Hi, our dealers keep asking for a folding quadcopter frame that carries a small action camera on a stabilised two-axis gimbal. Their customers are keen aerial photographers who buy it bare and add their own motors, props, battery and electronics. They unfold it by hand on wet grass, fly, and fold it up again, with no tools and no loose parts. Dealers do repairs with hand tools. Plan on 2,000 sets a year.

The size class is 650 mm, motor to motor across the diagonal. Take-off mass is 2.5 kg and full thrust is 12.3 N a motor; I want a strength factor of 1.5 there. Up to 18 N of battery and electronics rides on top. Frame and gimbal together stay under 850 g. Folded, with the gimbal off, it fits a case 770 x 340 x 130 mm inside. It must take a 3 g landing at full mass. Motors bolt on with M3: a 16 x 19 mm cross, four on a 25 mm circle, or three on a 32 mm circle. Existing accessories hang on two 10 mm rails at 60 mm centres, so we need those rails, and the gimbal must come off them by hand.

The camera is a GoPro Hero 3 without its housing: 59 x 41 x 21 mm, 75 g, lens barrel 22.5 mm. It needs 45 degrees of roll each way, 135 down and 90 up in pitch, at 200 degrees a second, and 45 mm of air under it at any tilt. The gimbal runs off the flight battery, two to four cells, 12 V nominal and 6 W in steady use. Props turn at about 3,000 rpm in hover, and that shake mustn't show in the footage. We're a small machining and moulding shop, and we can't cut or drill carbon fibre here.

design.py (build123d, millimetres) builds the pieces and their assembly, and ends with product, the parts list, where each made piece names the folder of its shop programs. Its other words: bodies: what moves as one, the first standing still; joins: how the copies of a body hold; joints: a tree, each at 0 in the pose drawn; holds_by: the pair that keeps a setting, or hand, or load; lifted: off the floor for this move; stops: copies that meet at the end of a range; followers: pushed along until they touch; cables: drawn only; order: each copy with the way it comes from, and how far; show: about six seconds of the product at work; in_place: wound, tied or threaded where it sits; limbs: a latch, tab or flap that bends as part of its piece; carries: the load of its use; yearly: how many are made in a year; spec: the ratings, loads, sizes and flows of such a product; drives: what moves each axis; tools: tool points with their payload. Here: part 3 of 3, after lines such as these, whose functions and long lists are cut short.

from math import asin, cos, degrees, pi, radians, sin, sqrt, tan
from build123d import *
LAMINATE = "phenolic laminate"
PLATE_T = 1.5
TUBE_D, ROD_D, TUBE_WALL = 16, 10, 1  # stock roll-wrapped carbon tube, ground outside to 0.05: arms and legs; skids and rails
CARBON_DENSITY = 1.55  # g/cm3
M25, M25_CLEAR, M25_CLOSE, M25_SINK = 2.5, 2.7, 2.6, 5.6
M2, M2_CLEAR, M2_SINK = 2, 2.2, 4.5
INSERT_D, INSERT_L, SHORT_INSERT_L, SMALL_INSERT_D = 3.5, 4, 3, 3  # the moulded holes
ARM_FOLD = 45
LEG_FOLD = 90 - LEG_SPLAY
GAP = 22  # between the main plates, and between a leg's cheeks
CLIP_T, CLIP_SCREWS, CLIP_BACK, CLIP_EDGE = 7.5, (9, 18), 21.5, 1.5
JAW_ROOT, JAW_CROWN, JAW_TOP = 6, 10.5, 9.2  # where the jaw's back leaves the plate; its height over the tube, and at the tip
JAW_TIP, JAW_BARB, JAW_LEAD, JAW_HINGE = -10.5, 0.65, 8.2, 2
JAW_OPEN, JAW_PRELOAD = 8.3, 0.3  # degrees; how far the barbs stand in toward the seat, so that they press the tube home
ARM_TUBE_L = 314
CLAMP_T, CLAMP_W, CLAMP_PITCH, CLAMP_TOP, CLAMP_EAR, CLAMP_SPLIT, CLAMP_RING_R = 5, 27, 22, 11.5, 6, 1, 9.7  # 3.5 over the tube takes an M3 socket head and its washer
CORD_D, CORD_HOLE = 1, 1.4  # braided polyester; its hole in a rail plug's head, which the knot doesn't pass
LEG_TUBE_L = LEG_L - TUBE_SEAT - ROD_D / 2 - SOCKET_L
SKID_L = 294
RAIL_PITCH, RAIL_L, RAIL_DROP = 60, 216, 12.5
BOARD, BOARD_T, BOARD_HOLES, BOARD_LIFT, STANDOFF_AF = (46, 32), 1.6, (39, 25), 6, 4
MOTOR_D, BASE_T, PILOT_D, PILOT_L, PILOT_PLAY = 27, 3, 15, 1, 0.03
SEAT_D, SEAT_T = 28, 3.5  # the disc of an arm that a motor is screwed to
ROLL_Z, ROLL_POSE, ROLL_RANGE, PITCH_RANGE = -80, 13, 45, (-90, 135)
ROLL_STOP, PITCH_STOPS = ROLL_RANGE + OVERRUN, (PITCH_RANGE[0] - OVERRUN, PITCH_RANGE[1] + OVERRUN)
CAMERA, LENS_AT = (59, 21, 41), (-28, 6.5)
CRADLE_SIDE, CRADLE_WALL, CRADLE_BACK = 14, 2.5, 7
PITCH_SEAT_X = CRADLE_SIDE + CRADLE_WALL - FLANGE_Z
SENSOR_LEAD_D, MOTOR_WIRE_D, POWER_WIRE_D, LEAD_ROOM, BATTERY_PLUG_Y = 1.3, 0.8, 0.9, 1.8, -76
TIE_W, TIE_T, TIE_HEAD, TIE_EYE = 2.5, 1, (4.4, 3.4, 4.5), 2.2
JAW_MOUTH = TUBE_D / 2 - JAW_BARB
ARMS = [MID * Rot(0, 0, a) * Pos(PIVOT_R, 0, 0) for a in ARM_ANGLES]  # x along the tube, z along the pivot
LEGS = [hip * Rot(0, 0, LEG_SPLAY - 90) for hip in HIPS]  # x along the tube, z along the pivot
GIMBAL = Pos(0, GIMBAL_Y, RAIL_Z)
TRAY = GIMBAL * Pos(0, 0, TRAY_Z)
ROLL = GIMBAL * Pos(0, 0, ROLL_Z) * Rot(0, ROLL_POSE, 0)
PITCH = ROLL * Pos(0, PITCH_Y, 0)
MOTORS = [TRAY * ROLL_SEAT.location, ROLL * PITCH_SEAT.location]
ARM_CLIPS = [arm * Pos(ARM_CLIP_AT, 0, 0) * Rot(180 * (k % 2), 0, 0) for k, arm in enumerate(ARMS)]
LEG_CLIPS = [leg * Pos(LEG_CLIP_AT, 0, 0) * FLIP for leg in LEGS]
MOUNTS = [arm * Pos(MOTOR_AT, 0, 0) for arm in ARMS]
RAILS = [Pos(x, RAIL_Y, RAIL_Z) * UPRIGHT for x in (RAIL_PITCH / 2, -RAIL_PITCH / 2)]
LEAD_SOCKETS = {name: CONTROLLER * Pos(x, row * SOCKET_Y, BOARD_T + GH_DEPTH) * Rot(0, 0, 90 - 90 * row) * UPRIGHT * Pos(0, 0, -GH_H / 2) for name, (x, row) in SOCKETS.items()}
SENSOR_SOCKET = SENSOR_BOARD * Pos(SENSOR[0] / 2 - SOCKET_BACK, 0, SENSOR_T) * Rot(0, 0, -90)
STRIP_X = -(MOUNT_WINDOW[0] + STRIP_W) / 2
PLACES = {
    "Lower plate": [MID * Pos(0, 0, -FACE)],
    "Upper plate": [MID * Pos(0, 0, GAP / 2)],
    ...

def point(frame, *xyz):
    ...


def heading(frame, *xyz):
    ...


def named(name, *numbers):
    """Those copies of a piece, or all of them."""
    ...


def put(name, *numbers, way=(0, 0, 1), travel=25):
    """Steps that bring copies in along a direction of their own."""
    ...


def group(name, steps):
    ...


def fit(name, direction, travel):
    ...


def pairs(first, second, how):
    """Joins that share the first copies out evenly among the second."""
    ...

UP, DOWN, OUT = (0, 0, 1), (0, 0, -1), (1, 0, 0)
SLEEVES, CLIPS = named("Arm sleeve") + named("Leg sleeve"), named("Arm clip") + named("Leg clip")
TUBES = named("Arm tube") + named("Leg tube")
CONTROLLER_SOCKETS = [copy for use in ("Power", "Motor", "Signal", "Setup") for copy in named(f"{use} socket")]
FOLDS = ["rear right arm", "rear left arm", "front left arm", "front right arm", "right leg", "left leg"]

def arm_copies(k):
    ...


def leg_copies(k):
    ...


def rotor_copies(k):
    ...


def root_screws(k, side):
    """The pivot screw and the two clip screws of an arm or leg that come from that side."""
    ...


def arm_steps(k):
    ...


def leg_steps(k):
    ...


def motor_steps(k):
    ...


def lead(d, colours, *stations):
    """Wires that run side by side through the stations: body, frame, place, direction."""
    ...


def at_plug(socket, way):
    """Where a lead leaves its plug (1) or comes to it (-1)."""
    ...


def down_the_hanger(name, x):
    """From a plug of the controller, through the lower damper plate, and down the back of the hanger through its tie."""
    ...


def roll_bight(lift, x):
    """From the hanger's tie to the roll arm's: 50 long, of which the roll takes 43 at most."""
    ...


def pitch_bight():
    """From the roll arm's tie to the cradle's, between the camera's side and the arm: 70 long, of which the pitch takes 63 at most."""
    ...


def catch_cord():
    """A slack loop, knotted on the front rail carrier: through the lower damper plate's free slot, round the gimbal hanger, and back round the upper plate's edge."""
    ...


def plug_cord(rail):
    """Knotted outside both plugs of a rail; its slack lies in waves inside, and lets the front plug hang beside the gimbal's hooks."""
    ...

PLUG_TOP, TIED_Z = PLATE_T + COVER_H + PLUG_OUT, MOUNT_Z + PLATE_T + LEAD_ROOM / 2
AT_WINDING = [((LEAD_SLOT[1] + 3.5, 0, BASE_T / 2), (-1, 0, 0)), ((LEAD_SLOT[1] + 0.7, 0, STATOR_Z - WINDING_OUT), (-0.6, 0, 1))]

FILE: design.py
# Supply: 7.4 to 14.8 V (2 to 4 cells), 0.5 A at 12 V, from the flight battery through the battery plug and the power lead to J1 of the controller, behind a 1 A time-lag fuse and a diode.
# 3.3 V, 50 mA, from the controller's step-down converter, for the microcontroller and the sensor. The set has no brakes, encoders or stop button.
# Roll motor: driver U2, socket J2, three wires. Pitch motor: driver U3, socket J3, three wires. Drivers 0.7 A, plugs and wires 1 A.
# Motors 0.4 A rated and 0.63 A peak, which takes 10 V; on two cells they give the rated torque. The controller keeps the supply under 1 A.
# Gyro and accelerometer: I2C bus, socket J4, one four-core cable. Radio (tilt and mode): socket J5, for the buyer's receiver, which has its own supply.
# J4 and J5 both have their signals on pins 2 and 3 and ground on pin 4; pin 1 is 3.3 V on J4 and free on J5, so swapped leads short no supply.
# Set-up (sensor trim, gains, motor power, receiver mode, firmware): serial socket J6, for a USB adapter. All six sockets face up, open between the rails.
# The leads are fitted with their plugs on: they lie on the outside, pass only the lower damper plate's slot, and are tied on each side of each joint.
LEADS = [
    *lead(POWER_WIRE_D, ["red", "black"], ("frame", *at_plug(LEAD_SOCKETS["Power"], 1)), ("frame", TRAY, (-16, -14, PLUG_TOP + 4.5), (-1, -0.3, 0)),
         ("frame", GIMBAL, (STRIP_X + 2, -12, TIED_Z + 2.5), (-1, 1, -0.6)), *[("frame", GIMBAL, (STRIP_X, y, TIED_Z), (0, 1, 0)) for y in (-TIE_W, TIE_W)],
         ("frame", GIMBAL, (-20, 13, -8), (1, 0.4, 0.8)), ("frame", GIMBAL, (-4, 19, 10), (0.5, 0.3, 1)), ("frame", PLACES["Battery plug"][0], (0, -3, 1.4), (0, 1, 0)),
         ("frame", PLACES["Battery plug"][0], (0, 0, 1.4), (0, 1, 0))),
    *lead(MOTOR_WIRE_D, 3 * ["black"], *down_the_hanger("Roll", -2.4), ("frame", MOTORS[0], (MOTOR_D / 2 + 3, -1.8, -2.5), (0, 0.2, 1)),
         ("frame", MOTORS[0], (MOTOR_D / 2, 0, BASE_T / 2), (-1, 0, 0)), *[("frame", MOTORS[0], *station) for station in AT_WINDING]),
    *lead(MOTOR_WIRE_D, 3 * ["black"], *down_the_hanger("Pitch", 2.4), *roll_bight(1.8, PITCH_SEAT_X - LEAD_ROOM / 2), ("roll link", ROLL, (PITCH_SEAT_X + 1.1, -5, 8.6), (0.4, -1, -0.35)),
         ("roll link", MOTORS[1], (MOTOR_D / 2 + 5, 0.5, BASE_T / 2), (-1, -0.2, 0)), *[("roll link", MOTORS[1], *station) for station in AT_WINDING]),
    *lead(SENSOR_LEAD_D, ["black"], *down_the_hanger("Sensor", 0.6), *roll_bight(0, PITCH_SEAT_X - SEAT_T + LEAD_ROOM / 2), *pitch_bight(), ("cradle", *at_plug(SENSOR_SOCKET, -1))),
    # polyester cords, which carry no current
    *lead(CORD_D, ["red"], *catch_cord()),
    *[cord for rail in RAILS for cord in lead(CORD_D, ["black"], *plug_cord(rail))],
]
CARBON_BLACK = "#2b2b2d"
ALLOY = "aluminium 6061-T6"
ORANGE_ANODISED, BLUE_ANODISED, BLACK_ANODISED = "#e0641e anodised", "#4a86d8 anodised", "black anodised"

MADE = {
    **{name: {"material": LAMINATE, "finish": f"{CARBON_BLACK} plastic"}
       for name in ("Lower plate", "Top deck", "Motor plate", "Leg cheek", "Upper damper plate", "Lower damper plate")},
    "Upper plate": {"material": ALLOY, "finish": f"{CARBON_BLACK} anodised"},
    **{name: {"material": ALLOY, "finish": "aluminium"} for name in ("Spacer", "Leg bracket", "Cheek block", "Tee socket", "Skid collar")},
    **{name: {"material": ALLOY, "finish": ORANGE_ANODISED} for name in ("Deck post", "Bracket strap", "Rail hanger")},
    **{name: {"material": ALLOY, "finish": BLACK_ANODISED} for name in ("Skid gusset", "Gimbal hanger", "Roll arm", "Motor base", "Rotor cap")},
    **{f"{colour} {half}": {"folder": f"clamp_{half}", "material": ALLOY, "finish": finish}
       for colour, finish in (("Orange", ORANGE_ANODISED), ("Blue", BLUE_ANODISED)) for half in ("saddle", "cap")},
    **{f"{limb} {name}": {"folder": folder, "material": material, "finish": finish} for limb, finish in (("Arm", "white plastic"), ("Leg", "black plastic"))
       for name, folder, material in (("sleeve", "pivot_sleeve", "PA6-GF30"), ("clip", "tube_clip", "acetal (POM)"))},
    **{name: {"material": "ABS", "finish": "black plastic"} for name in ("Controller cover", "Sensor lid")},
    **{name: {"material": "rubber EPDM", "finish": "black rubber"} for name in ("Skid pad", "Grommet")},
    **{name: {"material": "TPE", "finish": "black rubber"} for name in ("Arm rim", "Rail plug")},
    **{name: {"material": "FR4", "finish": "green"} for name in ("Controller board", "Sensor board")},
    "Silver washer": {"folder": "dress_washer", "material": ALLOY, "finish": "aluminium"},
    "Blue washer": {"folder": "dress_washer", "material": ALLOY, "finish": "#38b4d8 anodised"},
    "Lens ring": {"material": ALLOY, "finish": "#9cc0ee anodised"},
    "Rail carrier": {"material": "PA6", "finish": "black plastic"},
    "Cradle": {"material": "PA6-GF30", "finish": "black plastic"},
    "Damper": {"material": "silicone", "finish": "dark grey rubber"},
    "Lens cushion": {"material": "foam", "finish": "black rubber"},
    "Rotor ring": {"material": "mild steel S235", "finish": "#4a86d8 paint"},
    "Motor shaft": {"material": "stainless steel 420", "finish": "stainless steel"},
}
SCREWS = {
    **{f"{name} screw": "ISO4762 M2.5x6" for name in ("Spacer", "Post", "Clip", "Pivot", "Bracket", "Block", "Cheek", "Hanger")}, "Crank screw": "ISO7380 M2.5x5",
    "Strap screw": "ISO4762 M2.5x8", "Collar screw": "ISO4762 M2.5x8", "Clamp screw": "ISO4762 M2.5x20", "Cross screw": "ISO4762 M2.5x25",
    "Socket screw": "ISO4762 M2.5x12", "Base screw": "ISO10642 M2.5x6", "Roll arm screw": "ISO10642 M2x16", "Cradle screw": "ISO10642 M2x5",
    "Lens ring screw": "ISO4762 M2x6", "Cover screw": "ISO4762 M2x6", "Standoff screw": "ISO4762 M2x4", "Set screw": "ISO4026 M2x6",
    "Carrier screw": "TAPPING 2.2x6.5", "Lid screw": "TAPPING 2.2x9.5",
}
MOTOR_KIT = "frameless brushless gimbal motor 2208, 12 slots 14 poles, 12 V, 16 ohm, 0.08 N m/A, 0.4 A, 0.03 N m"
BOUGHT = {
    **{name: {"bought": size, "finish": "blackened steel"} for name, size in SCREWS.items()},
    **{name: {"bought": f"roll-wrapped 3K carbon fibre tube {d} x {d - 2 * TUBE_WALL} x {length:g}, 70 GPa", "material": "carbon fibre", "finish": f"{CARBON_BLACK} plastic",
              "grams": round(CARBON_DENSITY * pi * (d - TUBE_WALL) * TUBE_WALL * length / 1000, 1)}
       for name, d, length in [("Arm tube", TUBE_D, ARM_TUBE_L), ("Leg tube", TUBE_D, LEG_TUBE_L), ("Skid tube", ROD_D, SKID_L), ("Rail", ROD_D, RAIL_L)]},
    "Clip insert": {"bought": "INSERT M2.5x4"}, "Pivot insert": {"bought": "INSERT M2.5x4"}, "Cradle insert": {"bought": "INSERT M2x3"},
    "Cross insert": {"bought": "knurled, headed heat-set insert M2.5 x 3, head 5.5 x 0.6, brass", "material": "brass", "finish": "brass", "grams": 0.2,
                     "threads": [{"male": False, "d": M25, "pitch": 0.45, "from": [0, 0, 0], "to": [0, 0, -SHORT_INSERT_L]}]},
    "Cross washer": {"bought": "ISO7089 M2.5", "finish": "blackened steel"},
    "Roll stop pin": {"bought": "ISO2338 2.5x6"}, "Pitch stop pin": {"bought": "ISO2338 2.5x4"},
    "Wave washer": {"bought": "wave spring washer 4.4 x 5.8 x 0.15, 3 turns crest to crest, 1.5 mm free, 15 N/mm, for 4 mm shaft",
                    "material": "spring steel", "finish": "bright steel", "grams": 0.04, "flexible": True},
    "Bearing outer": {"bought": "BEARING 684"}, "Bearing inner": {"bought": "BEARING 684"},
    "Stator": {"bought": MOTOR_KIT, "material": "steel", "finish": "copper", "grams": 15},
    "Magnet ring": {"bought": MOTOR_KIT, "material": "steel", "finish": "nickel", "grams": 5},
    "Board standoff": {"bought": "hexagon standoff M2 x 6, female-female, 4 across flats, brass", "material": "brass", "finish": "brass", "grams": 0.55,
                       "threads": [{"male": False, "d": M2, "pitch": 0.4, "from": [0, 0, 0], "to": [0, 0, BOARD_LIFT]}]},
    **{name: {"bought": f"JST GH {part}, {poles} poles, 1 A", "material": "pa6", "finish": "white plastic", "grams": 0.15} for name, part, poles in [
        ("Power socket", "socket, top entry", 2), ("Motor socket", "socket, top entry", 3), ("Signal socket", "socket, top entry", 4), ("Setup socket", "socket, top entry", 5),
        ("Sensor socket", "socket, side entry", 4), ("Power plug", "plug", 2), ("Motor plug", "plug", 3), ("Signal plug", "plug", 4)]},
    **{f"{place} tie": {"bought": "cable tie 2.5 x 100, nylon, 80 N", "material": "pa66", "finish": "black plastic", "grams": 0.15, "flexible": True}
       for place in ("Power", "Hanger", "Roll arm", "Cradle")},
    "Battery plug": {"bought": "JST RCY battery plug, 2 poles, 12 V 3 A", "material": "pa6", "finish": "black plastic", "grams": 0.4},
}
JAW_INSIDE = JAW_MOUTH - 0.15
JAWS = [(f"{fold} jaw {n}", clip, tube, place, side) for fold, clip, tube, place in zip(FOLDS, CLIPS, TUBES, ARM_CLIPS + LEG_CLIPS) for n, side in ((1, 1), (2, -1))]

product = {
    "name": "Folding 650 mm carbon quadcopter frame with two-axis camera gimbal",
    "yearly": 2000,
    "pieces": {**{name: {"folder": name.lower().replace(" ", "_"), **entry} for name, entry in MADE.items()}, **BOUGHT},
    "bodies": {
        "frame": named("Lower plate"),
        **{FOLDS[k - 1]: arm_copies(k) for k in (1, 2, 3, 4)},
        **{FOLDS[k + 3]: leg_copies(k) for k in (1, 2)},
        "roll link": [*rotor_copies(1), "Roll arm-1", *named("Roll arm screw"), "Roll stop pin-1", "Pitch stop pin-1", "Roll arm tie-1",
                      "Motor base-2", "Stator-2", *named("Base screw", 4, 5, 6), *named("Bearing outer", 3, 4)],
        "cradle": [*rotor_copies(2), "Signal plug-2", *[copy for name in ("Cradle", "Cradle screw", "Cradle insert", "Cradle tie", "Lens ring", "Lens cushion", "Lens ring screw",
                                                                         "Sensor board", "Sensor socket", "Sensor lid", "Lid screw") for copy in named(name)]],
    },
    "joins": [
        # the knurled inserts are pressed in hot
        *pairs(named("Clip insert"), CLIPS, "press"), *pairs(named("Pivot insert"), SLEEVES, "press"), *pairs(named("Cross insert"), SLEEVES, "press"),
        *pairs(named("Cradle insert"), named("Cradle"), "press"),
        *pairs(named("Pivot screw"), named("Pivot insert"), "glue"),
        *pairs(named("Tee socket"), named("Leg tube"), "glue"),  # epoxy
        *pairs(named("Skid collar"), named("Skid tube"), "clamp"),
        # the rubber pieces are stretched on or squeezed in by hand
        *pairs(named("Arm rim"), named("Arm tube"), "press"), *pairs(named("Rail plug"), named("Rail"), "press"),
        *pairs(named("Skid pad"), named("Skid tube"), "press"), *pairs(named("Grommet", 1, 3, 2, 4), named("Rail"), "press"),
        *[[carrier, rail, "press"] for carrier in named("Rail carrier") for rail in named("Rail")],  # pushed on by hand; the hooks spring open
        *pairs(named("Bearing outer"), named("Motor base"), "press"), *pairs(named("Roll stop pin") + named("Pitch stop pin"), named("Roll arm"), "press"),
        *pairs(named("Stator"), named("Motor base"), "glue"), *pairs(named("Magnet ring"), named("Rotor ring"), "glue"),
        *pairs(named("Rotor ring"), named("Rotor cap"), "glue"), ["Lens cushion-1", "Lens ring-1", "glue"],
        *pairs(CONTROLLER_SOCKETS, named("Controller board"), "solder"), ["Sensor socket-1", "Sensor board-1", "solder"],
        *pairs(named("Power plug") + named("Motor plug") + named("Signal plug"), CONTROLLER_SOCKETS[:4] + named("Sensor socket"), "snap"),
        ["Power tie-1", "Upper damper plate-1", "tie"], ["Hanger tie-1", "Gimbal hanger-1", "tie"], ["Roll arm tie-1", "Roll arm-1", "tie"], ["Cradle tie-1", "Cradle-1", "tie"],
        ["Battery plug-1", "Lower plate-1", "rests"],  # it hangs on its lead until the buyer plugs it in
    ],
    "joints": [
        # the clip holds an arm or leg open; folded, the friction under its two pivot screws holds it
        *[{"name": f"{FOLDS[k]} fold", "type": "hinge", "on": "frame", "moves": FOLDS[k], "at": point(arm, 0, 0, 0), "axis": [0, 0, 1 if k % 2 else -1],
           "range": [0, ARM_FOLD], "holds_by": [CLIPS[k], TUBES[k]]} for k, arm in enumerate(ARMS)],
        *[{"name": f"{FOLDS[k]} fold", "type": "hinge", "on": "frame", "moves": FOLDS[k], "at": point(leg, 0, 0, 0), "axis": heading(leg, *UP),
           "range": [0, LEG_FOLD], "holds_by": [CLIPS[k], TUBES[k]], "lifted": True} for k, leg in enumerate(LEGS, 4)],
        {"name": "roll", "type": "hinge", "on": "frame", "moves": "roll link", "at": point(MOTORS[0], 0, 0, 0), "axis": [0, 1, 0],
         "range": [-ROLL_STOP - ROLL_POSE, ROLL_STOP - ROLL_POSE]},
        {"name": "pitch", "type": "hinge", "on": "roll link", "moves": "cradle", "at": point(MOTORS[1], 0, 0, 0), "axis": heading(PITCH, *OUT), "range": list(PITCH_STOPS)},
    ],
    # each jaw bends along its whole length, not at a hinge
    "limbs": [{"name": name, "of": clip, "box": [[-CLIP_T, JAW_TIP - 1, min(side * JAW_INSIDE, side * GAP)], [CLIP_T, JAW_HINGE, max(side * JAW_INSIDE, side * GAP)]],
               "at": point(place, 0, JAW_HINGE, side * (JAW_MOUTH + JAW_CROWN) / 2), "axis": heading(place, -side, 0, 0), "range": [0, JAW_OPEN]} for name, clip, _, place, side in JAWS],
    "followers": [{"joint": name, "between": [name, tube], "toward": -1} for name, _, tube, *_ in JAWS],
    "stops": [
        *[{"joint": f"{fold} fold", "at": 0, "between": [tube, clip]} for fold, clip, tube in zip(FOLDS, CLIPS, TUBES)],
        *[{"joint": f"{FOLDS[k]} fold", "at": ARM_FOLD, "between": [TUBES[k], f"Leg bracket-{n}"]} for k, n in enumerate((1, 2, 2, 1))],
        *[{"joint": f"{FOLDS[k + 3]} fold", "at": LEG_FOLD, "between": [f"Leg sleeve-{k}", f"Leg bracket-{k}"]} for k in (1, 2)],
        *[{"joint": "roll", "at": side * ROLL_STOP - ROLL_POSE, "between": ["Roll stop pin-1", "Gimbal hanger-1"]} for side in (-1, 1)],
        *[{"joint": "pitch", "at": angle, "between": ["Pitch stop pin-1", "Cradle-1"]} for angle in PITCH_STOPS],
    ],
    # 0.08 N m an ampere, without gearing; the pins keep both axes from winding up their leads when the power is off
    "drives": [{"joint": joint, "by": [f"Stator-{k}", f"Magnet ring-{k}"], "rated": 0.03, "peak": 0.05, "speed": 200} for k, joint in ((1, "roll"), (2, "pitch"))],
    # the buyer's camera, at its centre
    "tools": [{"on": "Cradle-1", "at": point(PITCH, CRADLE_SIDE - CAMERA[0] / 2, CRADLE_BACK - CAMERA[1] / 2, 0), "payload_kg": 0.075}],
    "cables": LEADS,
    "order": [
        *[group(f"arm {k}", arm_steps(k)) for k in (1, 2, 3, 4)],
        *[group(f"leg {k}", leg_steps(k)) for k in (1, 2)],
        *[group(f"motor {k}", motor_steps(k)) for k in (1, 2)],
        group("sensor", [{"put": ["Sensor board-1"]}, *put("Sensor socket"), *put("Signal plug", 2, way=(0, 1, 0))]),
        group("cradle", [{"put": ["Cradle-1"]}, *put("Cradle insert"), fit("sensor", heading(PITCH, 0, 1, 0), 20), *put("Sensor lid"), *put("Lid screw"),
                         {"put": ["Cradle tie-1"], "in_place": "tied"}]),
        group("lens ring", [{"put": ["Lens ring-1"]}, *put("Lens cushion")]),
        group("roll arm", [{"put": ["Roll arm-1"]}, *put("Roll stop pin"), *put("Pitch stop pin", way=DOWN)]),
        group("controller", [{"put": ["Controller board-1"]}, {"put": CONTROLLER_SOCKETS, "from": list(UP), "travel": 25}]),
        group("tray", [{"put": ["Lower damper plate-1"]}, *put("Board standoff"), *put("Standoff screw")]),
        group("damper frame", [{"put": ["Upper damper plate-1"]}, *put("Rail carrier", way=(0, 1, 0)), *put("Carrier screw")]),
        group("gimbal", [
            {"put": ["Gimbal hanger-1"]}, fit("motor 1", [0, 1, 0], 30), *put("Base screw", 1, 2, 3), fit("roll arm", [0, -1, 0], 50), *put("Roll arm screw"),
            fit("motor 2", heading(PITCH, *OUT), 30), *put("Base screw", 4, 5, 6), fit("cradle", heading(PITCH, -1, 0, 0), 60), *put("Cradle screw"),
            fit("lens ring", [0, -1, 0], 25), *put("Lens ring screw"), fit("tray", list(UP), 25), *put("Crank screw"), fit("controller", list(UP), 25),
            *put("Controller cover"), *put("Cover screw"), *put("Damper"), fit("damper frame", list(UP), 35),
            *put("Power plug", way=(0, 1, 0)), *put("Motor plug", way=(0, 1, 0)), *put("Signal plug", 1, way=(0, 1, 0)),
            *[{"put": [f"{place} tie-1"], "in_place": "tied"} for place in ("Roll arm", "Hanger", "Power")]]),
        *[group(f"hanger {k}", [{"put": [f"Rail hanger-{k}"]}, *put("Grommet", k)]) for k in (1, 2, 3, 4)],
        group("upper plate", [{"put": ["Upper plate-1"]}, *put("Deck post"), *put("Post screw", 2, 4, 6, 8)]),
        {"put": ["Lower plate-1"]}, *put("Spacer"), *put("Spacer screw", *range(2, 25, 2)), *put("Leg bracket"), *put("Bracket screw"),
        *put("Cheek block", way=DOWN), *put("Block screw"),
        *put("Leg cheek", 2, 4, way=DOWN, travel=100), *put("Cheek screw", 2, 4, 6, 8),
        # each leg and arm is screwed to its first plate before it is let go
        *[step for k, leg in enumerate(LEGS, 1) for step in (fit(f"leg {k}", heading(leg, *OUT), 60), *root_screws(k + 4, heading(leg, *DOWN)))],
        *put("Leg cheek", 1, 3, travel=100), *put("Cheek screw", 1, 3, 5, 7), *[step for k, leg in enumerate(LEGS, 1) for step in root_screws(k + 4, heading(leg, *UP))],
        *[step for k in (1, 2, 3, 4) for step in (fit(f"arm {k}", list(UP), 40), *root_screws(k, DOWN))],
        *[fit(f"hanger {k}", list(DOWN), 30) for k in (1, 2, 3, 4)], *put("Hanger screw"),
        fit("upper plate", list(UP), 30), *put("Spacer screw", *range(1, 24, 2)), *[step for k in (1, 2, 3, 4) for step in root_screws(k, UP)],
        *put("Bracket strap"), *put("Strap screw"), *put("Top deck"), *put("Post screw", 1, 3, 5, 7),
        *put("Rail", way=(-1, 0, 0), travel=RAIL_L), *put("Rail plug", 2, 4), fit("gimbal", [0, -1, 0], 80), *put("Rail plug", 1, 3), *put("Battery plug", way=(0, -1, 0), travel=30),
    ],
    "show": [
        {"move": {"roll": -ROLL_POSE - 35, "pitch": 40}, "seconds": 1},
        {"move": {"roll": 30 - ROLL_POSE, "pitch": 90}, "seconds": 1},
        {"move": {"roll": -ROLL_POSE, "pitch": -30}, "seconds": 1},
        {"move": {"pitch": 0, **{f"{fold} fold": ARM_FOLD for fold in FOLDS[:4]}}, "seconds": 1.2},
        {"move": {f"{fold} fold": LEG_FOLD for fold in FOLDS[4:]}, "seconds": 1.2},
        {"move": {"roll": 0, **{f"{fold} fold": 0 for fold in FOLDS}}, "seconds": 1.4},
    ],
    "carries": [{"on": ["Top deck-1"], "newtons": 18}],
    "spec": {"grams": 676, "volts": 12, "watts": 6,
             "loads": [{"on": "Motor plate-1", "newtons": 12.3, "way": list(UP), "at": point(MOUNTS[0], 0, 0, CLAMP_TOP + PLATE_T)}]},
}
